**Tabletop fruit press: product brief**

**Who needs it and why**
- Home growers and small kitchens press berries, grapes and shredded apples in batches.
- They want a hand press that one person can fill, work and wash on a kitchen worktop.

**Use**
- Pulp goes in wrapped in a cloth, which we sell separately.
- The juice must fall clear of the press into a jug held below the worktop's edge.
- The press stands free for light work, and can be fixed with 5 mm screws.

**Targets**
- At least 5.5 litres of pulp a filling.
- At least 1 bar on the pulp from 40 N at each hand, hands 300 mm apart.
- Pressure holds when the hands let go.
- A strong user gives 100 N at each hand: no more than 1 mm of lasting bend.
- Unevenly filled pulp must not bend the drive.
- Filling, emptying and washing need no tools.
- No more than 100 ml of juice stays behind undrained.
- A 12 mm bottle brush passes the outlet.
- Mass up to 7 kg.
- Within 420 x 420 mm, moving parts included.
- Up to 720 mm high in use, and 460 mm when stowed.

**Environment and standards**
- Fruit acid, daily washing, wet storage.
- Food contact to EU 1935/2004.

**Business**
- 10,000 a year.
- Middle-priced: cost counts, but buyers expect it to last.
- We are a metal-housewares firm with press, sheet, tube, machining, welding and finishing shops. Outside suppliers offer castings, forgings, plastic and rubber mouldings, springs, woodwork and standard hardware.

**Design reasoning**

## What the hands can give

Two hands at 40 N, 300 mm apart, give 12 N m. One bar over a basket about 190 mm wide needs 2.8 kN. A strong user gives 30 N m, and the frame has to survive that too.

A screw suits this: it multiplies the force and can hold it. I choose M18 x 2. Its lead angle is atan(2 / (π x 16.7)) = 2.2°, far below the friction angle, so it stays put when released. A Tr18 x 4 thread would halve the winding, but its 4.5° lead leaves little margin against a greased friction angle of 5.9°, and its core is only 13.5 mm thick.

Friction sets the thrust. With 0.15 in the thread and 0.2 at the swivel, the torque arms are 1.8 and 2.0 mm, so 12,000 / 3.8 = 3.2 kN. With the thread freshly greased and the swivel wet (0.10 and 0.15) they total 2.79 mm and give 4.3 kN, which I round up to a rated thrust of 4.5 kN. The strong user reaches 7.9 kN, or 10.8 kN when greased.

At full reach the swivel's centre sits about 265 mm below the nut. As a free-ended column the 15.5 mm thread core buckles at about 19 kN, 1.8 times the strong user's greased limit. The 13.5 mm core of an M16 would buckle at about 11 kN, with no margin but what the basket adds by guiding the plate, and that isn't enough to rely on. Against M16, the thicker core costs about 5% of the thrust and 0.14 kg. M12 would buckle at about 3 kN, below the rated thrust.

## Three columns round a loose pot

A fixed screw rising through the pot would need a seal in the floor and would put a greased thread in the fruit. I hang the screw from a yoke above instead, so the vessel stays plain and lifts out.

Two columns would leave the widest opening, but each half of the yoke would carry 2.25 kN. About 110 mm inside the column that makes 250 N m, against 165 N m for each of three arms. Three columns also give three feet, which don't rock. On a 150 mm radius the clear opening is 260 - 20 = 240 mm, and the 220 mm pot rim passes with 20 mm to spare.

Each column is a 20 x 1 mm tube over a 9 mm rod with M10 ends. Three solid 20 mm bars would weigh 2.2 kg; tubes and rods weigh 0.9 kg. Tightening to 12 N m gives about 6 kN a rod, more than the 3.6 kN that the strong user puts on it, so the tubes stay clamped. Drawn necks of 17.4 mm in base and yoke centre them.

## A yoke that is pressed, then closed

A flat star would have to be about 12 mm thick to stay at 140 MPa under 4.5 kN, and would weigh nearly twice as much as a pressed one with its brace. I press the yoke from 3 mm stainless steel 304, with an arched crown and turned-down skirts. Open underneath, an arm would see about 220 MPa at 4.5 kN. A 2 mm brace welded between the skirts, out to 110 mm, brings that to about 90 MPa at the root. Just beyond the brace the arm is open again; the lever there is only 40 mm, but about 140 MPa remains, the highest in the arm.

The bronze nut is pressed up into a steel sleeve, whose 41 mm flange bears up against the yoke. Thrust therefore goes through faces, not welds. Bronze also avoids stainless running on stainless, which galls when the grease is washed off.

The base is 3 mm sheet with a 24 mm skirt. Its raised seat carries the whole pot floor, so the pot can be 0.6 mm thick.

## A plate that can tilt

Uneven pulp would bend a screw fixed rigidly to its plate. The screw ends in a collar with a bell, lined with an acetal pad, and the plate's hub has a 20 mm radius ball head that bears in it. The plate stands still while the screw turns, and rocks 5° each way, or 16 mm across its 184 mm. The head's rim then lies on the pad's skirt before steel meets steel.

The seat bears about 4,500 / 320 = 14 MPa. A wire clip passes under the head and only lifts the plate. Pulled out by its bow, it frees the plate for washing.

## Getting the juice out

The basket is 0.8 mm sheet, 190 mm across and 228 mm high, with 690 staggered slots of 22 x 2.5 mm below a plain band of 42 mm. The plate has 2.2 mm of clearance all round, which the cloth closes.

The pot's floor is raised 9 mm inside a ring-shaped gutter. The cake lies just above the outlet's sill, and the gutter centres the basket. The spout has a 16 mm bore and ends 20 mm beyond the round of the base.

## Processes at 10,000 a year

This volume pays for dies.

- **Base, yoke, handle and pot** are drawn. They need one thickness, generous radii and holes pierced after forming. The pot's rim is rolled so that its cut edge is hidden.
- **Feet** come from a progressive die; the **press plate and brace** are blanked flat.
- **Basket:** punched flat, rolled and butt-welded. The nearest slots stay 5 mm from the seam.
- **Sleeve, nut, collar, hub and handle boss** are turned from bar. The **spindle** is threaded with a die head.
- **Pad:** moulded. **Clip:** bent from spring wire.
- **Columns and spout:** sawn from tube. **Tie rods:** rolled threads.

Washers, M10 nuts, cap nuts and the 4 x 30 mm spring pin are bought.

## Order of assembly

1. Weld sleeve and brace into the yoke, boss and spindle to the handle, hub to the plate, spout to the pot.
2. Press the nut into the sleeve and tap it there, because the press fit closes its bore.
3. Fit feet, rods, washers and lower nuts to the base, then slide on the columns.
4. Grease the spindle and wind it in from above. Its 13.3 mm journal passes the nut's core. Snap the pad into the collar, pin the collar on, add the plate and clip.
5. Stand the pot and basket on the seat. Lower the head, centred by its plate in the basket, and tighten the cap nuts.

## Check against the brief

- **Capacity:** met, about 6.1 litres above the raised floor, filled to the brim.
- **1 bar from 40 N a hand:** missed with a dry thread. Usual friction gives 3.2 kN, or 1.1 bar; a thread friction of 0.25 gives 2.5 kN, or 0.90 bar. The thread must be kept greased, and this stays open: either grease is shown to outlast daily washing, or a smaller head and pad must cut the swivel's arm from 2.0 to 1.5 mm.
- **Holds pressure:** met, 2.2° lead against a greased friction angle of 6.6°.
- **Strong user:** to be tested. I estimate up to 0.05 mm of lasting bend at 7.9 kN and about 0.5 mm at 11 kN, in the base first. One spot on the edge of the base's skirt may begin to yield from 4.2 kN, below the rated thrust. The yoke's arms reach about 250 MPa just beyond the brace at 7.9 kN, also above the steel's 230 MPa. The test must repeat the load; if the bend passes 1 mm or keeps growing, the base needs a deeper skirt and the brace a longer reach.
- **Uneven pulp:** missed beyond 5° of tilt. Up to 5° the plate tilts, and the screw takes only the ball's friction: about 0.2 x 4.5 kN x 20 mm = 18 N m, or 50 MPa in its core. The same sum, with buckling, is still to be done for the strong user. Beyond that the pad's skirt takes side load, which bends the screw, so the basket should be filled evenly. That can't be left to the user: bell, pad, clip and hub must let the plate rock further, without hanging it lower. Tests with uneven pulp must show how far, and a wider bell adds some mass.
- **No tools:** met as drawn. The raised plate hangs 11 mm above the basket, and lifting the pot off its seat takes 9 mm, so only 2 mm is left, and the tolerances of columns, yoke and basket must be added up against it. The plate must hang level and the cloth be tucked below the basket's edge.
- **Juice left behind:** met, about 70 ml.
- **Brush:** met, 16 mm bore.
- **Juice clear of the press:** met, by 20 mm at the mouth, with the spout turned midway between two feet at the worktop's edge. Whether slow drips run back under it is to be tested. The spout is low, so the jug has to stand below the worktop.
- **5 mm screws:** met, 5.5 mm holes outside the skirt. Standing free, the full press turns at roughly 130 N x 0.3 x 0.17 m = 7 N m, so full pressure needs the screws.
- **Mass:** missed, about 7.8 kg. The thickness of base, yoke, brace, plate and spindle is there for the strong user. Will the buyer accept this, and what the wider bell adds?
- **Floor area:** met, 356 x 366 mm with the 356 mm handle turning.
- **Height:** met, 642 mm at the top of the stroke and 411 mm wound down with the pot empty.
- **Food contact:** to be tested.
- **Fruit acid, washing, wet storage and long life:** not shown. Steel 304 and acetal suit fruit acid, but wear of the bronze nut and corrosion at welds and crevices need an endurance test with washing.
- **Cost:** not costed; parts, dies and labour must be priced before the dies are ordered.

Two more trade-offs remain. The full 231 mm stroke takes 116 turns. And the basket's plain band lets the pulp behind it drain only downward until it sinks. Slots up to the top would put four rows above the pot's rim, where a filling of more than about 5.3 litres may spray outside the pot, and the brief asks for 5.5 litres. A fifth row would face the rim's flare, which would turn the spray outward, and a sixth, just below the flare, might still splash over, so all six are left out. Whether the highest row that remains, 13 mm below the rim, splashes over is to be tested.

Still open, and not yet in the model that follows:

- **Swivel:** holds up release, as the drive could bend.
- **1 bar from 40 N a hand:** a washing test of the grease must decide whether the head and pad have to shrink.
- **Mass:** the buyer's answer is needed before the dies are ordered.

design.py (build123d, millimetres) builds the pieces and their assembly, and ends with product, the parts list, where each made piece names the folder of its shop programs. Its other words: bodies: what moves as one, the first standing still; joins: how the copies of a body hold; joints: a tree, each at 0 in the pose drawn; flexible: thin and springy; stops: copies that meet at the end of a range; order: each copy with the way it comes from, and how far; show: about six seconds of the product at work; carries: the load of its use; yearly: how many are made in a year; spec: the ratings, loads, sizes and flows of such a product.

FILE: design.py
"""Stainless tabletop screw press, 6 litres."""
from math import acos, degrees, radians, sin, sqrt, tan

from build123d import *
from build123d.topology import SkipClean


# Frame: three spacer tubes on M10 tie rods
ARMS = (90, 210, 330)
COLUMN_AT, COLUMN_D, COLUMN_L = 150, 20, 290
COLUMN_WALL = 1
ROD_D, ROD_M, ROD_L, ROD_THREAD, ROD_IN_CAP = 9, 10, 322, 25, 10  # the lower end stands one thread out of its nut
NECK_D, NECK_H = 17.4, 2  # drawn necks round the rod holes of base and yoke centre the tubes

# Base
BASE_H, BASE_R, BASE_EDGE = 24, 132, 8
LOBE_R, LOBE_BLEND = 23, 70
LIP_H, LIP_BEND = 2, 4
BASE_T, SEAT_R, SEAT_H = 3, 97, 2
# The pot's floor rises inside a gutter, so that the cake lies above the spout's sill; the seat rises with it and carries it
RISE_R, RISE_H, RISE_CREST, RISE_HOLLOW, RISE_PLAY = 73, 9, 20, 7, 0.5

# Foot, measured outward from its column; its hole takes a 5 mm screw
FOOT_T, FOOT_PAD_R, FOOT_PAD_AT, FOOT_PAD_FROM, FOOT_CORNER = 2, 18, 20, 18, 2
FOOT_HOLE, FOOT_HOLE_AT = 5.5, 30
FOOT_W, FOOT_WEB_AT, FOOT_BEND, FOOT_EYE = 20, 13, 2, 10.5

# Yoke
YOKE_TIP_R, YOKE_TAPER, YOKE_WAIST = 16, 4, 50
YOKE_EDGE = 6.5  # one shoulder radius from waist to tip
CROWN_R, CROWN_H, ARCH_R, PAD_BLEND = 24, 19, 300, 50
TIP_SKIRT, HEM_FLAT, HEM_RISE, HEM_R = 12, 35, 8, 280
YOKE_T, YOKE_HOLE = 3, 22
BRACE_T, BRACE_REACH, BRACE_AT, BRACE_GAP, BRACE_HOLE = 2, 110, -2.5, 0.2, 30.3

# Spindle and its bronze nut: M18 x 2 (ISO 965, 6g in 6H), self-locking, with food-grade grease
SPINDLE_M, PITCH, SPINDLE_L = 18, 2, 339
SHANK_L, JOURNAL_D, JOURNAL_L = 18, 13.3, 11
NUT_D, NUT_OUT, SLEEVE_D = 24, 2.5, 30
NUT_L, NUT_TIGHT = 22, 0.05
SLEEVE_L, SLEEVE_BORE, SLEEVE_STEP_D, SLEEVE_FLANGE_D, SLEEVE_FLANGE_T, SLEEVE_SPIGOT_D = 22, 18.8, 33, 41, 3, 21.8

# Handle
HANDLE_L, HANDLE_W, HANDLE_H, HANDLE_EDGE = 356, 28, 15, 8
HANDLE_MIDDLE_R, HANDLE_BLEND, HANDLE_TURN = 28, 80, -6
HANDLE_T, BOSS_D, BOSS_L, BOSS_BORE, BOSS_FLANGE_D, BOSS_FLANGE_T = 2.5, 24, 11, 18.2, 36, 5

# Swivel: the stop collar ends in a bell that opens downward, lined with a skirted acetal pad for the ball head of the plate's hub
STOP_D, STOP_TOP = 30, 247
SOCKET_D, SOCKET_L, ROOF_T, DRAIN_D = 13.5, 10, 4, 6
BELL_D, BELL_BORE, BELL_DEPTH, BELL_LIP, BELL_GAP, GROOVE_D, GROOVE_W, CLIP_SLOT = 35, 30, 14.5, 2, 2, 31, 2, 2.8
BALL_R, BALL_GAP = 20, 1.2
ROCK, SKIRT_BORE = 5, 26.7  # on an uneven cake the plate rocks so many degrees each way, until the head's rim lies on the pad's skirt
THRUST_PAD_T, THRUST_PAD_BORE, THRUST_PAD_SLIT, BARB_D, BARB_H, GATE_FLAT = 9.3, 11, 3, 30.7, 1.7, 14.9
HEAD_D, HEAD_FLAT, HEAD_RIM, HUB_D, HUB_FLANGE_D, HUB_FLANGE_T = 24, 8, 3.4, 16, 54, 6
RIM_UPPER_R, RIM_LOWER_R, SKIRT_CORNER = 1, 0.5, 0.5
CLIP_WIRE, CLIP_W, CLIP_BACK, CLIP_LEG, CLIP_BEND, CLIP_KINK, CLIP_TIP = 2.5, 21, 16, 31, 5, 30, 5
PLATE_D, PLATE_T, PLATE_LEAD = 184, 5, 2.5

# Pot and spout
POT_D, POT_H, POT_CORNER = 204, 198, 6
RIM_D, RIM_FLARE, RIM_CURL_R = 220, 3, 2.5
RIM_CURL = 270  # the cut edge is rolled in, away from the fingers
SPOUT_D, SPOUT_L, SPOUT_H, SPOUT_TURN = 18, 49, 17, 299
COLLAR_L, COLLAR_BEND = 3, 1  # drawn out of the pot's wall
POT_T, SPOUT_WALL, SPOUT_LAP, COLLAR_BORE = 0.6, 1, 2, 18.1

# Basket; the nylon cloth that lines it is a loose accessory and is left out
BASKET_T, BASKET_D, BASKET_H, SEAM_TURN = 0.8, 190, 228, 39
SLOT_L, SLOT_W, SLOT_PITCH, ROW_PITCH, SLOTS = 22, 2.5, 25, 6, 23
ROWS, SLOTS_FROM = 30, 6  # the slots run down to a plain margin at the floor, and end below the pot's rim, against spray

# Bought A2 fasteners: ISO 7089 M10, ISO 4032 M10, DIN 1587 M10
WASHER_D, WASHER_BORE, WASHER_T = 20, 10.5, 2
HEX_AF, HEX_H, HEX_CHAMFER = 16, 8.4, 1.3
CAP_HEX_H, CAP_D, CAP_DOME, CAP_H, CAP_DEPTH = 8, 15.2, 7.5, 20, 12

# Bought A2 spring pin, ISO 8752 4 x 30
SPRING_PIN_D = 4  # nominal diameter: that of the drilled hole
SPRING_PIN_L = 30  # length
SPRING_PIN_WALL = 0.8  # wall thickness
SPRING_PIN_CHAMFER = 0.75  # length of the tapered ends
SPRING_PIN_SLOT = 0.5  # slot width, fitted

CHAMFER = 0.5

# Heights above the floor
DECK_Z = FOOT_T + BASE_H
POT_Z = DECK_Z + SEAT_H
FLOOR_Z = POT_Z + POT_T
PAD_Z = DECK_Z + COLUMN_L + YOKE_T
SLEEVE_Z = PAD_Z + CROWN_H - YOKE_T - SLEEVE_L
NUT_Z = SLEEVE_Z - NUT_OUT
PIN_Z = STOP_TOP - SOCKET_L / 2
TIP_Z = STOP_TOP - SOCKET_L
TOP_Z = TIP_Z + SPINDLE_L
ROOF_Z = TIP_Z - ROOF_T
BELL_Z = ROOF_Z - BELL_DEPTH
CLIP_Z = BELL_Z + BELL_LIP + CLIP_WIRE / 2
BALL_Z = ROOF_Z - BALL_GAP - BALL_R
HUB_Z = BELL_Z - BELL_GAP - HUB_FLANGE_T
HEAD_TOP, HEAD_EDGE = [BALL_Z + sqrt(BALL_R**2 - d**2 / 4) for d in (HEAD_FLAT, HEAD_D)]  # of the hub's head
UNDER_FOOT_Z = DECK_Z - BASE_T - FOOT_T
LIFT, DROP = NUT_Z - STOP_TOP, HUB_Z - PLATE_T - FLOOR_Z - RISE_H

UP = (Align.CENTER, Align.CENTER, Align.MIN)
DOWN = (Align.CENTER, Align.CENTER, Align.MAX)


def ogee(start, rise, first_r, second_r):
    """Two tangent arcs from one level to another; gives their end."""
    angle = degrees(acos(1 - abs(rise) / (first_r + second_r))) * (1 if rise > 0 else -1)
    first = JernArc(start, (1, 0), first_r, angle)
    return JernArc(first @ 1, first % 1, second_r, -angle) @ 1


def close_below(start, end, bottom, reach=2 * COLUMN_AT):
    """Runs a profile on level from its end, and closes it back to its start by way of the axis."""
    Polyline(end, (reach, end.Y), (reach, bottom), (0, bottom), (0, start[1]), start)


def base_plan(inset):
    """A disc with a lobe under each column, and hollow arcs that are tangent to both."""
    to_disc, to_lobe = BASE_R + LOBE_BLEND, LOBE_R + LOBE_BLEND
    spread = degrees(acos((to_disc**2 + COLUMN_AT**2 - to_lobe**2) / (2 * to_disc * COLUMN_AT)))
    opening = degrees(acos((to_lobe**2 + COLUMN_AT**2 - to_disc**2) / (2 * to_lobe * COLUMN_AT)))
    blend = 180 - spread - opening
    with BuildSketch() as plan:
        with BuildLine():
            for arm in ARMS:
                arc = CenterArc((0, 0), BASE_R - inset, arm + spread - 120, 120 - 2 * spread)
                for radius, angle in ((LOBE_BLEND + inset, -blend), (LOBE_R - inset, 2 * (blend + spread)), (LOBE_BLEND + inset, -blend)):
                    arc = JernArc(arc @ 1, arc % 1, radius, angle)
        make_face()
    return plan.sketch


def base_form(inset=0):
    """The base's outside, or its inside if inset is the sheet's thickness."""
    with BuildPart() as form:
        extrude(base_plan(inset), 2 * BASE_H, dir=(0, 0, 1))
        with BuildSketch(Plane.XZ):  # raised seat, with a lip round the pot
            with BuildLine():
                middle, seat = (RISE_R - RISE_PLAY, BASE_H + SEAT_H + RISE_H - inset), (SEAT_R, BASE_H + SEAT_H - inset)
                Line(ogee(middle, -RISE_H, RISE_CREST - inset, RISE_HOLLOW + inset), seat)
                hollow, crest = LIP_BEND + inset, LIP_BEND + BASE_T - inset
                lip = ogee(seat, LIP_H, hollow, crest)
                close_below(middle, ogee(lip, -LIP_H - SEAT_H, crest, hollow), 0)
            make_face()
        revolve(axis=Axis.Z, mode=Mode.INTERSECT)
        deck = form.faces().filter_by(Plane.XY).sort_by(Axis.Z)[1]
        fillet(deck.outer_wire().edges(), BASE_EDGE - inset)
        with Locations((0, 0, BASE_H - inset)), PolarLocations(COLUMN_AT, len(ARMS), ARMS[0]):
            Cylinder(NECK_D / 2 - inset, NECK_H, align=UP)
    return form.part


def make_base():
    with BuildPart() as base:
        add(base_form())
        add(base_form(BASE_T), mode=Mode.SUBTRACT)
        with PolarLocations(COLUMN_AT, len(ARMS), ARMS[0]):
            Hole(NECK_D / 2 - BASE_T)
    return base.part


def foot_pad():
    with BuildSketch() as pad:
        with Locations((FOOT_PAD_AT, 0)):
            Circle(FOOT_PAD_R)
        split(bisect_by=Plane.YZ.offset(FOOT_PAD_FROM))
        fillet(pad.vertices().group_by(Axis.X)[0], FOOT_CORNER)
    return pad.sketch


def make_foot():
    """A cranked tab: its eye is clamped under the base, and the skirt stands on its pad."""
    eye, web, sole = DECK_Z - BASE_T - FOOT_T / 2, FOOT_WEB_AT + FOOT_T / 2, FOOT_T / 2
    with BuildPart() as foot:
        with BuildSketch(Plane.XZ):
            with BuildLine():
                FilletPolyline((0, eye), (web, eye), (web, sole), (FOOT_PAD_AT, sole), radius=FOOT_BEND + FOOT_T / 2)
            trace(line_width=FOOT_T)
        extrude(amount=FOOT_W / 2, both=True)
        with Locations((0, 0, eye)):
            Cylinder(FOOT_W / 2, FOOT_T)
        extrude(foot_pad(), FOOT_T, dir=(0, 0, 1))
        Hole(FOOT_EYE / 2)
        with Locations((FOOT_HOLE_AT, 0)):
            Hole(FOOT_HOLE / 2)
    return foot.part


def make_column():
    with BuildPart() as column:
        Cylinder(COLUMN_D / 2, COLUMN_L, align=UP)
        Hole(COLUMN_D / 2 - COLUMN_WALL)
    return column.part


def make_tie_rod():
    with BuildPart() as rod:
        Cylinder(ROD_D / 2, ROD_L, align=UP)
        with Locations((0, 0, 0), (0, 0, ROD_L - ROD_THREAD)):
            Cylinder(ROD_M / 2, ROD_THREAD, align=UP)
        ends = rod.edges().filter_by(GeomType.CIRCLE).sort_by(Axis.Z)
        chamfer([ends[0], ends[-1]], CHAMFER)
    return rod.part


def yoke_plan(inset):
    """A three-pointed star, rounded at its tips and between its arms."""
    point = COLUMN_AT + YOKE_TIP_R / sin(radians(YOKE_TAPER))
    notch = point * sin(radians(YOKE_TAPER)) / sin(radians(60 + YOKE_TAPER))
    with BuildSketch() as plan:
        Polygon(*[Vector(r, 0).rotate(Axis.Z, arm + turn) for arm in ARMS for r, turn in ((point, 0), (notch, 60))], align=None)
        fillet(plan.vertices().sort_by_distance((0, 0, 0))[-3:], YOKE_TIP_R)
        fillet(plan.vertices().sort_by_distance((0, 0, 0))[:3], YOKE_WAIST)
        offset(amount=-inset)
    return plan.sketch


def yoke_form(inset=0):
    """The yoke's outside, or its inside if inset is the sheet's thickness; the pads lie at z = 0."""
    bottom = -2 * TIP_SKIRT
    with BuildPart() as form:
        extrude(yoke_plan(inset), 2 * CROWN_H, both=True)
        with BuildSketch(Plane.XZ):
            with BuildLine():
                crown = (CROWN_R, CROWN_H - inset)
                close_below(crown, ogee(crown, -CROWN_H, ARCH_R - inset, PAD_BLEND + inset), bottom)
            make_face()
        revolve(axis=Axis.Z, mode=Mode.INTERSECT)
        top = {e for f in form.faces() if f.normal_at().Z > 0.5 for e in f.edges()}
        fillet([e for f in form.faces() if abs(f.normal_at().Z) < 0.5 for e in f.edges() if e in top], YOKE_EDGE - inset)
        with Locations((0, 0, -inset)), PolarLocations(COLUMN_AT, len(ARMS), ARMS[0]):
            Cylinder(NECK_D / 2 - YOKE_T + inset, NECK_H, align=DOWN, mode=Mode.SUBTRACT)
    return form.part


def yoke_hem():
    """What lies under the arched lower edge of the yoke's skirt."""
    with BuildPart() as hem:
        with BuildSketch(Plane.XZ):
            with BuildLine():
                middle = (HEM_FLAT, HEM_RISE - TIP_SKIRT)
                close_below(middle, ogee(middle, -HEM_RISE, HEM_R, HEM_R), -3 * TIP_SKIRT)
            make_face()
        revolve(axis=Axis.Z)
    return hem.part


def make_yoke():
    with BuildPart() as yoke:
        add(yoke_form())
        add(yoke_form(YOKE_T), mode=Mode.SUBTRACT)
        add(yoke_hem(), mode=Mode.SUBTRACT)
        Hole(YOKE_HOLE / 2)
        with PolarLocations(COLUMN_AT, len(ARMS), ARMS[0]):
            Hole(NECK_D / 2 - YOKE_T)
    return yoke.part


def make_brace():  # closes the yoke's arms to a box, and ties the three skirts to the sleeve
    with BuildPart() as brace:
        with BuildSketch() as plan:
            add(yoke_plan(YOKE_T + BRACE_GAP))
            RegularPolygon(BRACE_REACH, len(ARMS), major_radius=False, rotation=ARMS[0] + 180, mode=Mode.INTERSECT)
            fillet([v for v in plan.vertices() if Vector(v).length > BRACE_REACH], BRACE_T)
            Circle(BRACE_HOLE / 2, mode=Mode.SUBTRACT)
        extrude(amount=BRACE_T)
    return brace.part


def end_edges(part):
    """The outer edges of a turned piece's two end faces."""
    faces = part.faces().filter_by(Plane.XY).sort_by(Axis.Z)
    return [faces[0].outer_wire().edge(), faces[-1].outer_wire().edge()]


def make_nut_sleeve():
    """The flange bears up against the yoke, the spigot centres it, and the step sets the brace's height."""
    with BuildPart() as sleeve:
        Cylinder(SLEEVE_D / 2, SLEEVE_L, align=UP)
        with Locations((0, 0, SLEEVE_L)):
            Cylinder(SLEEVE_STEP_D / 2, CROWN_H - YOKE_T - BRACE_AT - BRACE_T, align=DOWN)
            Cylinder(SLEEVE_FLANGE_D / 2, SLEEVE_FLANGE_T, align=DOWN)
            Cylinder(SLEEVE_SPIGOT_D / 2, YOKE_T, align=UP)
        chamfer(end_edges(sleeve), CHAMFER)
        Hole(SLEEVE_BORE / 2)
        with Locations(Rot(180, 0, 0)):
            CounterSinkHole(NUT_D / 2, NUT_D / 2 + CHAMFER, NUT_L - NUT_OUT, 90)
    return sleeve.part


def make_spindle_nut():
    """Knurled, pressed up to the sleeve's shoulder after welding, and tapped there, as the fit closes its bore; a spare length of spindle pulls a worn one out."""
    with BuildPart() as nut:
        Cylinder((NUT_D + NUT_TIGHT) / 2, NUT_L, align=UP)
        chamfer(end_edges(nut), CHAMFER)
        with Locations(Pos(0, 0, NUT_L), Rot(180, 0, 0)):
            CounterSinkHole(SPINDLE_M / 2, SPINDLE_M / 2 + CHAMFER, counter_sink_angle=90)
    return nut.part


def make_spindle():
    """From the tip up: journal with its pin hole, thread, plain shank for the handle."""
    with BuildPart() as spindle:
        Cylinder(JOURNAL_D / 2, JOURNAL_L, align=UP)
        with Locations((0, 0, JOURNAL_L)):
            Cylinder(SPINDLE_M / 2, SPINDLE_L - JOURNAL_L, align=UP)
        chamfer(end_edges(spindle), CHAMFER)
        with Locations(Plane.YZ * Pos(0, PIN_Z - TIP_Z)):
            Hole(SPRING_PIN_D / 2)
    return spindle.part


def make_stop_collar():
    """The spindle's tip pushes on the socket's floor; the top face meets the nut at the top of the stroke."""
    with BuildPart() as collar:
        Cylinder(BELL_D / 2, TIP_Z - BELL_Z, align=UP)
        chamfer(end_edges(collar)[1], (BELL_D - STOP_D) / 2)
        Cylinder(STOP_D / 2, STOP_TOP - BELL_Z, align=UP)
        chamfer(end_edges(collar), CHAMFER)
        with Locations((0, 0, STOP_TOP - BELL_Z)):
            CounterSinkHole(SOCKET_D / 2, SOCKET_D / 2 + CHAMFER, SOCKET_L, 90)
        with Locations(Rot(180, 0, 0)):
            CounterSinkHole(BELL_BORE / 2, BELL_BORE / 2 + CHAMFER, BELL_DEPTH, 90)
        with Locations((0, 0, BELL_DEPTH)):  # groove for the pad's barb
            Cylinder(GROOVE_D / 2, GROOVE_W, align=DOWN, mode=Mode.SUBTRACT)
        Hole(DRAIN_D / 2)
        with Locations(Plane.YZ * Pos(0, PIN_Z - BELL_Z)):
            Hole(SPRING_PIN_D / 2)
        with Locations((0, 0, BELL_LIP)), GridLocations(0, CLIP_W - CLIP_WIRE + BELL_D, 1, 2):  # slots for the clip's legs
            Box(BELL_D, BELL_D, CLIP_SLOT, align=UP, mode=Mode.SUBTRACT)
    return collar.part


def handle_plan(inset):
    with BuildSketch() as plan:
        SlotOverall(HANDLE_L, HANDLE_W)
        Circle(HANDLE_MIDDLE_R)
        fillet(plan.vertices().sort_by_distance((0, 0, 0))[:4], HANDLE_BLEND)
        offset(amount=-inset)
    return plan.sketch


def handle_form(inset=0):
    """The handle's outside, or its inside if inset is the sheet's thickness."""
    with BuildPart() as form:
        extrude(handle_plan(inset), HANDLE_H - inset, dir=(0, 0, 1))
        fillet(form.edges().group_by(Axis.Z)[-1], HANDLE_EDGE - inset)
    return form.part


def make_handle():
    with BuildPart() as handle:
        add(handle_form())
        add(handle_form(HANDLE_T), mode=Mode.SUBTRACT)
    return handle.part


def make_handle_boss():
    with BuildPart() as boss:
        Cylinder(BOSS_D / 2, BOSS_L, align=DOWN)
        chamfer(end_edges(boss)[0], CHAMFER)
        Cylinder(BOSS_FLANGE_D / 2, BOSS_FLANGE_T, align=DOWN)
        with Locations(Pos(0, 0, -BOSS_L) * Rot(180, 0, 0)):
            CounterSinkHole(BOSS_BORE / 2, BOSS_BORE / 2 + CHAMFER, counter_sink_angle=90)
    return boss.part


def make_press_plate():  # its chamfer leads it into the basket
    with BuildPart() as plate:
        Cylinder(PLATE_D / 2, PLATE_T, align=DOWN)
        chamfer(end_edges(plate)[0], PLATE_LEAD)
    return plate.part


def head_profile():
    """Half of the hub's head: a ball cap, and a rounded rim that is tapered to lie flat on the pad's skirt."""
    top, edge, foot = HEAD_TOP - HUB_Z, HEAD_EDGE - HUB_Z, HEAD_D / 2 + HEAD_RIM * tan(radians(ROCK))
    with BuildSketch() as profile:
        with BuildLine():
            RadiusArc((HEAD_FLAT / 2, top), (HEAD_D / 2, edge), BALL_R)
            Polyline((HEAD_FLAT / 2, top), (0, top), (0, edge - HEAD_RIM), (foot, edge - HEAD_RIM), (HEAD_D / 2, edge))
        make_face()
        fillet(profile.vertices().sort_by(Axis.X)[-2], RIM_UPPER_R)
        fillet(profile.vertices().sort_by(Axis.X)[-1], RIM_LOWER_R)
    return profile.sketch


def make_hub():
    """A solid knob with a ball head, which holds no juice; the clip's legs pass under the head."""
    with BuildPart() as hub:
        with BuildSketch(Plane.XZ):
            add(head_profile())
        revolve(axis=Axis.Z)
        Cylinder(HUB_D / 2, HEAD_EDGE - HUB_Z, align=UP)
        Cylinder(HUB_FLANGE_D / 2, HUB_FLANGE_T, align=UP)
        chamfer(hub.edges().filter_by(GeomType.CIRCLE).group_by(SortBy.RADIUS)[-1].sort_by(Axis.Z)[-1], CHAMFER)
    return hub.part


def make_thrust_pad():
    """A slit ring that snaps into the bell's groove and runs dry. It is wide, so that its drag keeps a strong hand's thrust down.
    Its skirt lines the bell down to the clip, and ends the plate's rock before any steel meets."""
    rim, barb, height = BELL_BORE / 2, BARB_D / 2, THRUST_PAD_T
    with BuildPart() as pad:
        with BuildSketch(Plane.XZ):
            Polygon((0, 0), (0, -height), (rim, -height), (rim, -BARB_H), (barb, -BARB_H), (barb, CHAMFER - BARB_H), (rim, 0), align=None)
        revolve(axis=Axis.Z)
        with BuildSketch(Plane.XZ) as hollow:  # ball seat and skirt
            with Locations((0, BALL_Z - ROOF_Z)):
                Circle(BALL_R)
                Rectangle(SKIRT_BORE / 2, BALL_R, align=Align.MIN, mode=Mode.INTERSECT)
            fillet(hollow.vertices().sort_by(Axis.Y)[-2], SKIRT_CORNER)
        revolve(axis=Axis.Z, mode=Mode.SUBTRACT)
        Hole(THRUST_PAD_BORE / 2)
        with Locations((BARB_D / 2, 0, 0)):
            Box(BARB_D, THRUST_PAD_SLIT, height, align=DOWN, mode=Mode.SUBTRACT)
        split(bisect_by=Plane.YZ.offset(-GATE_FLAT))  # the gate's scar lies clear in the groove
    return pad.part


def make_retaining_clip():
    """A hairpin that only lifts the plate. Its kinks catch behind the bell, and a finger pulls it out by the bow."""
    with BuildPart() as clip:
        with BuildLine() as path:
            bow = CenterArc((-CLIP_BACK, 0), CLIP_W / 2, 180, 90)
            leg = PolarLine(bow @ 1, CLIP_LEG, 0)
            kink = JernArc(leg @ 1, leg % 1, CLIP_BEND, CLIP_KINK)
            flare = JernArc(kink @ 1, kink % 1, CLIP_BEND, -2 * CLIP_KINK)
            PolarLine(flare @ 1, CLIP_TIP, -CLIP_KINK)
        with BuildSketch(Plane(bow @ 0, z_dir=bow % 0)):
            Circle(CLIP_WIRE / 2)
        sweep(path=path.line)
        mirror(about=Plane.XZ)
    return clip.part

def pot_shell(curl=RIM_CURL, flange=0):
    """The drawn pot, its rim rolled through curl degrees and ending in a straight flange."""
    wall, top = (POT_D - POT_T) / 2, POT_H - POT_T / 2
    with BuildPart() as shell:
        with BuildSketch(Plane.XZ):
            with BuildLine():
                middle = Line((0, RISE_H + POT_T / 2), (RISE_R, RISE_H + POT_T / 2))
                gutter = ogee(middle @ 1, -RISE_H, RISE_CREST + POT_T / 2, RISE_HOLLOW - POT_T / 2)
                floor = Line(gutter, (POT_D / 2 - POT_CORNER, POT_T / 2))
                corner = JernArc(floor @ 1, floor % 1, POT_CORNER - POT_T / 2, 90)
                side = Line(corner @ 1, (wall, top - RIM_FLARE - POT_T / 2))
                flare = JernArc(side @ 1, side % 1, RIM_FLARE + POT_T / 2, -90)
                brim = Line(flare @ 1, (RIM_D / 2 - RIM_CURL_R, top))
                roll = JernArc(brim @ 1, brim % 1, RIM_CURL_R - POT_T / 2, -curl)
                if flange:
                    Line(roll @ 1, roll @ 1 + (roll % 1) * flange)
            trace(line_width=POT_T)
        revolve(axis=Axis.Z)
    return shell.part


def make_pot():
    """A collar for the spout is drawn out of the wall, on +x."""
    mouth = Plane((POT_D / 2 + COLLAR_L, 0, SPOUT_H), z_dir=(1, 0, 0))
    with BuildPart() as pot:
        add(pot_shell())
        with BuildSketch(mouth):
            Circle(COLLAR_BORE / 2 + POT_T)
        extrude(amount=-COLLAR_L - POT_T)
        fillet(pot.edges(Select.NEW).filter_by(GeomType.BSPLINE), COLLAR_BEND)
        with Locations(mouth):
            Hole(COLLAR_BORE / 2, 2 * COLLAR_L)
        fillet(pot.edges(Select.NEW).filter_by(GeomType.BSPLINE), COLLAR_BEND + POT_T)
    return pot.part


def make_spout():
    with BuildPart() as spout:
        Cylinder(SPOUT_D / 2, SPOUT_L, align=UP)
        Hole(SPOUT_D / 2 - SPOUT_WALL)
    return spout.part


def make_basket():
    """Rolled from sheet with staggered slots; the butt-welded seam lies on +x, in a plain strip."""
    mean_r, slots_to = (BASKET_D - BASKET_T) / 2, SLOTS_FROM + ROWS * ROW_PITCH
    step = degrees(SLOT_PITCH / mean_r)
    with BuildSketch() as wall:
        Circle(BASKET_D / 2)
        Circle(BASKET_D / 2 - BASKET_T, mode=Mode.SUBTRACT)
    with BuildPart() as slot:
        with BuildSketch(Plane.YZ.offset(-mean_r)):
            SlotOverall(SLOT_L, SLOT_W)
        extrude(amount=2 * BASKET_T, both=True)
    with BuildPart() as two_rows:
        extrude(wall.sketch, 2 * ROW_PITCH)
        for row in (0, 1):
            with Locations((0, 0, (row + 0.5) * ROW_PITCH)):
                with PolarLocations(0, SLOTS, (0.75 - (row + SLOTS) / 2) * step, SLOTS * step):
                    add(slot.part, mode=Mode.SUBTRACT)
    with BuildPart() as basket, SkipClean():
        extrude(wall.face(), SLOTS_FROM)
        extrude(Pos(0, 0, slots_to) * wall.face(), BASKET_H - slots_to)
        with Locations([(0, 0, SLOTS_FROM + row * ROW_PITCH) for row in range(0, ROWS, 2)]):
            add(two_rows.part)
    return basket.part


def make_washer():
    with BuildPart() as washer:
        Cylinder(WASHER_D / 2, WASHER_T, align=UP)
        Hole(WASHER_BORE / 2)
    return washer.part


def hexagon(height):
    with BuildPart() as body:
        Cylinder(HEX_AF / 2 + HEX_CHAMFER, height, align=UP)
        chamfer(end_edges(body), HEX_CHAMFER + 0.1)
        with BuildSketch():
            RegularPolygon(HEX_AF / 2, 6, major_radius=False)
        extrude(amount=height, mode=Mode.INTERSECT)
    return body.part


def make_nut():
    with BuildPart() as nut:
        add(hexagon(HEX_H))
        Hole(ROD_M / 2)
    return nut.part


def make_cap_nut():
    with BuildPart() as nut:
        Cylinder(CAP_D / 2, CAP_H, align=UP)
        fillet(end_edges(nut)[1], CAP_DOME)
        add(hexagon(CAP_HEX_H))
        Cylinder(ROD_M / 2, CAP_DEPTH, align=UP, mode=Mode.SUBTRACT)
    return nut.part


def make_spring_pin():
    with BuildPart() as pin:
        with Locations((0, 0, -SPRING_PIN_L / 2)):
            Cylinder(SPRING_PIN_D / 2, SPRING_PIN_L)
            chamfer(pin.edges().filter_by(GeomType.CIRCLE), SPRING_PIN_CHAMFER, 0.5 * SPRING_PIN_WALL)
            Cylinder(SPRING_PIN_D / 2 - SPRING_PIN_WALL, SPRING_PIN_L, mode=Mode.SUBTRACT)
        with Locations((0, -SPRING_PIN_D / 2, -SPRING_PIN_L / 2)):
            Box(SPRING_PIN_SLOT, SPRING_PIN_D, SPRING_PIN_L, mode=Mode.SUBTRACT)
    return pin.part


if __name__ == "__main__":
    foot, column, rod = make_foot(), make_column(), make_tie_rod()
    washer, nut, cap_nut = make_washer(), make_nut(), make_cap_nut()
    posts = [Rot(0, 0, arm) * Pos(COLUMN_AT, 0, 0) for arm in ARMS]
    pot_place = Pos(0, 0, POT_Z) * Rot(0, 0, SPOUT_TURN)
    assembly = Compound(children=[
        Pos(0, 0, FOOT_T) * make_base(),  # Base-1
        *[post * foot for post in posts],  # Foot
        *[post * Pos(0, 0, DECK_Z) * column for post in posts],  # Column
        *[post * Pos(0, 0, PAD_Z + WASHER_T + ROD_IN_CAP - ROD_L) * rod for post in posts],  # Tie rod
        *[post * Pos(0, 0, z) * washer for z in (UNDER_FOOT_Z - WASHER_T, PAD_Z) for post in posts],  # Washer
        *[post * Pos(0, 0, UNDER_FOOT_Z - WASHER_T - HEX_H) * nut for post in posts],  # Nut
        *[post * Pos(0, 0, PAD_Z + WASHER_T) * cap_nut for post in posts],  # Cap nut
        Pos(0, 0, PAD_Z) * make_yoke(),  # Yoke-1
        Pos(0, 0, SLEEVE_Z) * make_nut_sleeve(),  # Nut sleeve-1
        Pos(0, 0, NUT_Z) * make_spindle_nut(),  # Spindle nut-1
        Pos(0, 0, PAD_Z + BRACE_AT) * make_brace(),  # Brace-1
        Pos(0, 0, TIP_Z) * make_spindle(),  # Spindle-1
        Pos(0, 0, BELL_Z) * make_stop_collar(),  # Stop collar-1
        Pos(SPRING_PIN_L / 2, 0, PIN_Z) * Rot(0, 90, 0) * make_spring_pin(),  # Spring pin-1
        Pos(0, 0, TOP_Z) * make_handle_boss(),  # Handle boss-1
        Pos(0, 0, TOP_Z + HANDLE_T - HANDLE_H) * Rot(0, 0, HANDLE_TURN) * make_handle(),  # Handle-1
        Pos(0, 0, HUB_Z) * make_hub(),  # Hub-1
        Pos(0, 0, ROOF_Z) * make_thrust_pad(),  # Thrust pad-1
        Pos(0, 0, HUB_Z) * make_press_plate(),  # Press plate-1
        Pos(0, 0, CLIP_Z) * make_retaining_clip(),  # Retaining clip-1
        pot_place * make_pot(),  # Pot-1
        pot_place * Pos(POT_D / 2 + COLLAR_L - SPOUT_LAP, 0, SPOUT_H) * Rot(0, 90, 0) * make_spout(),  # Spout-1
        Pos(0, 0, FLOOR_Z) * Rot(0, 0, SEAM_TURN) * make_basket(),  # Basket-1
    ])

STEEL, BRONZE, ACETAL, SPRING_WIRE = "stainless steel 304", "phosphor bronze", "acetal (POM)", "stainless spring steel 301"
FINISHES = {
    "polished stainless steel": ("Base", "Column", "Yoke", "Handle", "Stop collar", "Hub", "Press plate", "Pot", "Spout", "Basket"),
    "stainless steel": ("Foot", "Tie rod", "Nut sleeve", "Brace", "Spindle", "Handle boss"),
}
TURNS_DOWN, TURNS_UP = DROP / PITCH, LIFT / PITCH
TORQUE, THRUST = 12, 4500
ABOVE, BELOW = [0, 0, 1], [0, 0, -1]
SPOUT_WAY = Vector(1, 0).rotate(Axis.Z, SPOUT_TURN)
SPOUT_MOUTH = SPOUT_WAY * (POT_D / 2 + SPOUT_L - SPOUT_LAP) + Vector(0, 0, POT_Z + SPOUT_H)
SCREW = ["Spindle-1", "Handle boss-1", "Handle-1", "Stop collar-1", "Spring pin-1", "Thrust pad-1", "Retaining clip-1"]
PLATE = ["Hub-1", "Press plate-1"]


def copies(name, first=1, count=len(ARMS)):
    return [f"{name}-{n}" for n in range(first, first + count)]


product = {
    "name": "Stainless fruit press, 6 litres",
    "yearly": 10000,
    "pieces": {
        **{name: {"folder": name.lower().replace(" ", "_"), "material": STEEL, "finish": finish}
           for finish, names in FINISHES.items() for name in names},
        "Spindle nut": {"folder": "spindle_nut", "material": BRONZE, "finish": "bronze"},
        "Thrust pad": {"folder": "thrust_pad", "material": ACETAL, "finish": "white plastic"},
        "Retaining clip": {"folder": "retaining_clip", "material": SPRING_WIRE, "finish": "stainless steel", "flexible": True},
        "Washer": {"bought": "ISO7089 M10", "material": STEEL, "finish": "stainless steel"},
        "Nut": {"bought": "ISO4032 M10", "material": STEEL, "finish": "stainless steel"},
        "Cap nut": {"bought": "DIN1587 M10", "material": STEEL, "finish": "polished stainless steel"},
        "Spring pin": {"bought": "slotted spring pin ISO 8752 4 x 30, A2", "material": STEEL, "finish": "stainless steel", "grams": 1.8},
    },
    "bodies": {"frame": ["Base-1"], "screw": SCREW, "plate": PLATE},
    "joins": [  # all welds TIG
        ["Nut sleeve-1", "Yoke-1", "weld"],
        ["Brace-1", "Yoke-1", "weld"],
        ["Brace-1", "Nut sleeve-1", "weld"],
        ["Handle boss-1", "Handle-1", "weld"],
        ["Spindle-1", "Handle boss-1", "weld"],
        ["Hub-1", "Press plate-1", "weld"],
        ["Spout-1", "Pot-1", "weld"],  # all round, from outside, fused through the collar: the only seal
        ["Spindle nut-1", "Nut sleeve-1", "press"],
        ["Spring pin-1", "Stop collar-1", "press"],
        ["Spring pin-1", "Spindle-1", "press"],
        ["Thrust pad-1", "Stop collar-1", "snap"],
        ["Retaining clip-1", "Stop collar-1", "snap"],
        ["Pot-1", "Base-1", "rests"],
        ["Basket-1", "Pot-1", "rests"],
    ],
    "joints": [
        {"name": "press", "type": "screw", "on": "frame", "moves": "screw", "at": [0, 0, NUT_Z], "axis": BELOW, "pitch": PITCH,
         "range": [-360 * TURNS_UP, 360 * TURNS_DOWN]},
        {"name": "swivel", "type": "hinge", "on": "screw", "moves": "plate", "at": [0, 0, BALL_Z], "axis": ABOVE},  # it also rocks, as far as the pad's skirt
    ],
    "stops": [
        {"joint": "press", "at": -360 * TURNS_UP, "between": ["Stop collar-1", "Spindle nut-1"]},
        {"joint": "press", "at": 360 * TURNS_DOWN, "between": ["Press plate-1", "Pot-1"]},  # when empty; in use it stops on the cake
    ],
    "order": [
        {"put": ["Base-1"]},
        {"put": copies("Foot"), "from": BELOW, "travel": 40},
        {"put": copies("Tie rod"), "from": ABOVE, "travel": 40},
        {"put": copies("Washer"), "from": BELOW, "travel": 30},
        {"put": copies("Nut"), "from": BELOW, "travel": 30},
        {"put": copies("Column"), "from": ABOVE, "travel": ROD_L},
        {"group": "vessel", "steps": [
            {"put": ["Pot-1"]},
            {"put": ["Spout-1"], "from": list(SPOUT_WAY), "travel": 20},
            {"put": ["Basket-1"], "from": ABOVE, "travel": POT_H},
        ]},
        {"put": ["@vessel"], "path": [[0, 0, RISE_H + 1], [0, -280, 0]]},  # between two columns, as at every filling
        {"group": "screw", "steps": [
            {"put": ["Spindle-1"]},
            {"put": ["Handle boss-1"], "from": ABOVE, "travel": 20},
            {"put": ["Handle-1"], "from": ABOVE, "travel": 20},
        ]},
        {"group": "collar", "steps": [
            {"put": ["Stop collar-1"]},
            {"put": ["Thrust pad-1"], "from": BELOW, "travel": 20},
        ]},
        {"group": "plate", "steps": [
            {"put": ["Press plate-1"]},
            {"put": ["Hub-1"], "from": ABOVE, "travel": 20},
        ]},
        {"group": "head", "steps": [
            {"put": ["Yoke-1"]},
            {"put": ["Nut sleeve-1"], "from": BELOW, "travel": 40},
            {"put": ["Brace-1"], "from": BELOW, "travel": 30},
            {"put": ["Spindle nut-1"], "from": BELOW, "travel": 30},  # pressed in, then tapped in place
            {"put": ["@screw"], "from": ABOVE, "travel": 130},  # greased, and wound in by its thread
            {"put": ["@collar"], "from": BELOW, "travel": 20},
            {"put": ["Spring pin-1"], "from": [1, 0, 0], "travel": 35},
            {"put": ["@plate"], "from": BELOW, "travel": 20},
            {"put": ["Retaining clip-1"], "from": [-1, 0, 0], "travel": 50},
        ]},
        {"put": ["@head"], "from": ABOVE, "travel": 140},  # the plate, in the basket, centres it
        {"put": copies("Washer", 4), "from": ABOVE, "travel": 20},
        {"put": copies("Cap nut"), "from": ABOVE, "travel": 20},  # tightened to 12 N m, which preloads the columns
    ],
    "show": [
        {"move": {"press": -360 * 30, "swivel": -360 * 30}, "seconds": 1.5},
        {"move": {"press": 360 * 60, "swivel": 360 * 60}, "seconds": 3},
        {"move": {"press": 0, "swivel": 0}, "seconds": 2},
    ],
    # The cake presses the pot's floor evenly on the seat, and the thrust returns by the tie rods, not the feet
    "carries": [{"on": ["Base-1"], "newtons": THRUST}],
    "spec": {
        "size": [None, None, 580], "grams": 7800, "use": "wet",
        "loads": [{"joint": "press", "newton_metres": TORQUE}, {"on": "Press plate-1", "newtons": THRUST, "way": ABOVE},
                  {"on": "Spindle nut-1", "newtons": THRUST, "way": ABOVE}],
        "flows": [{"of": "juice", "bar": 0.02, "in": [0, 0, FLOOR_Z + BASKET_H / 2], "out": list(SPOUT_MOUTH)}],  # the pot is open on top
    },
}
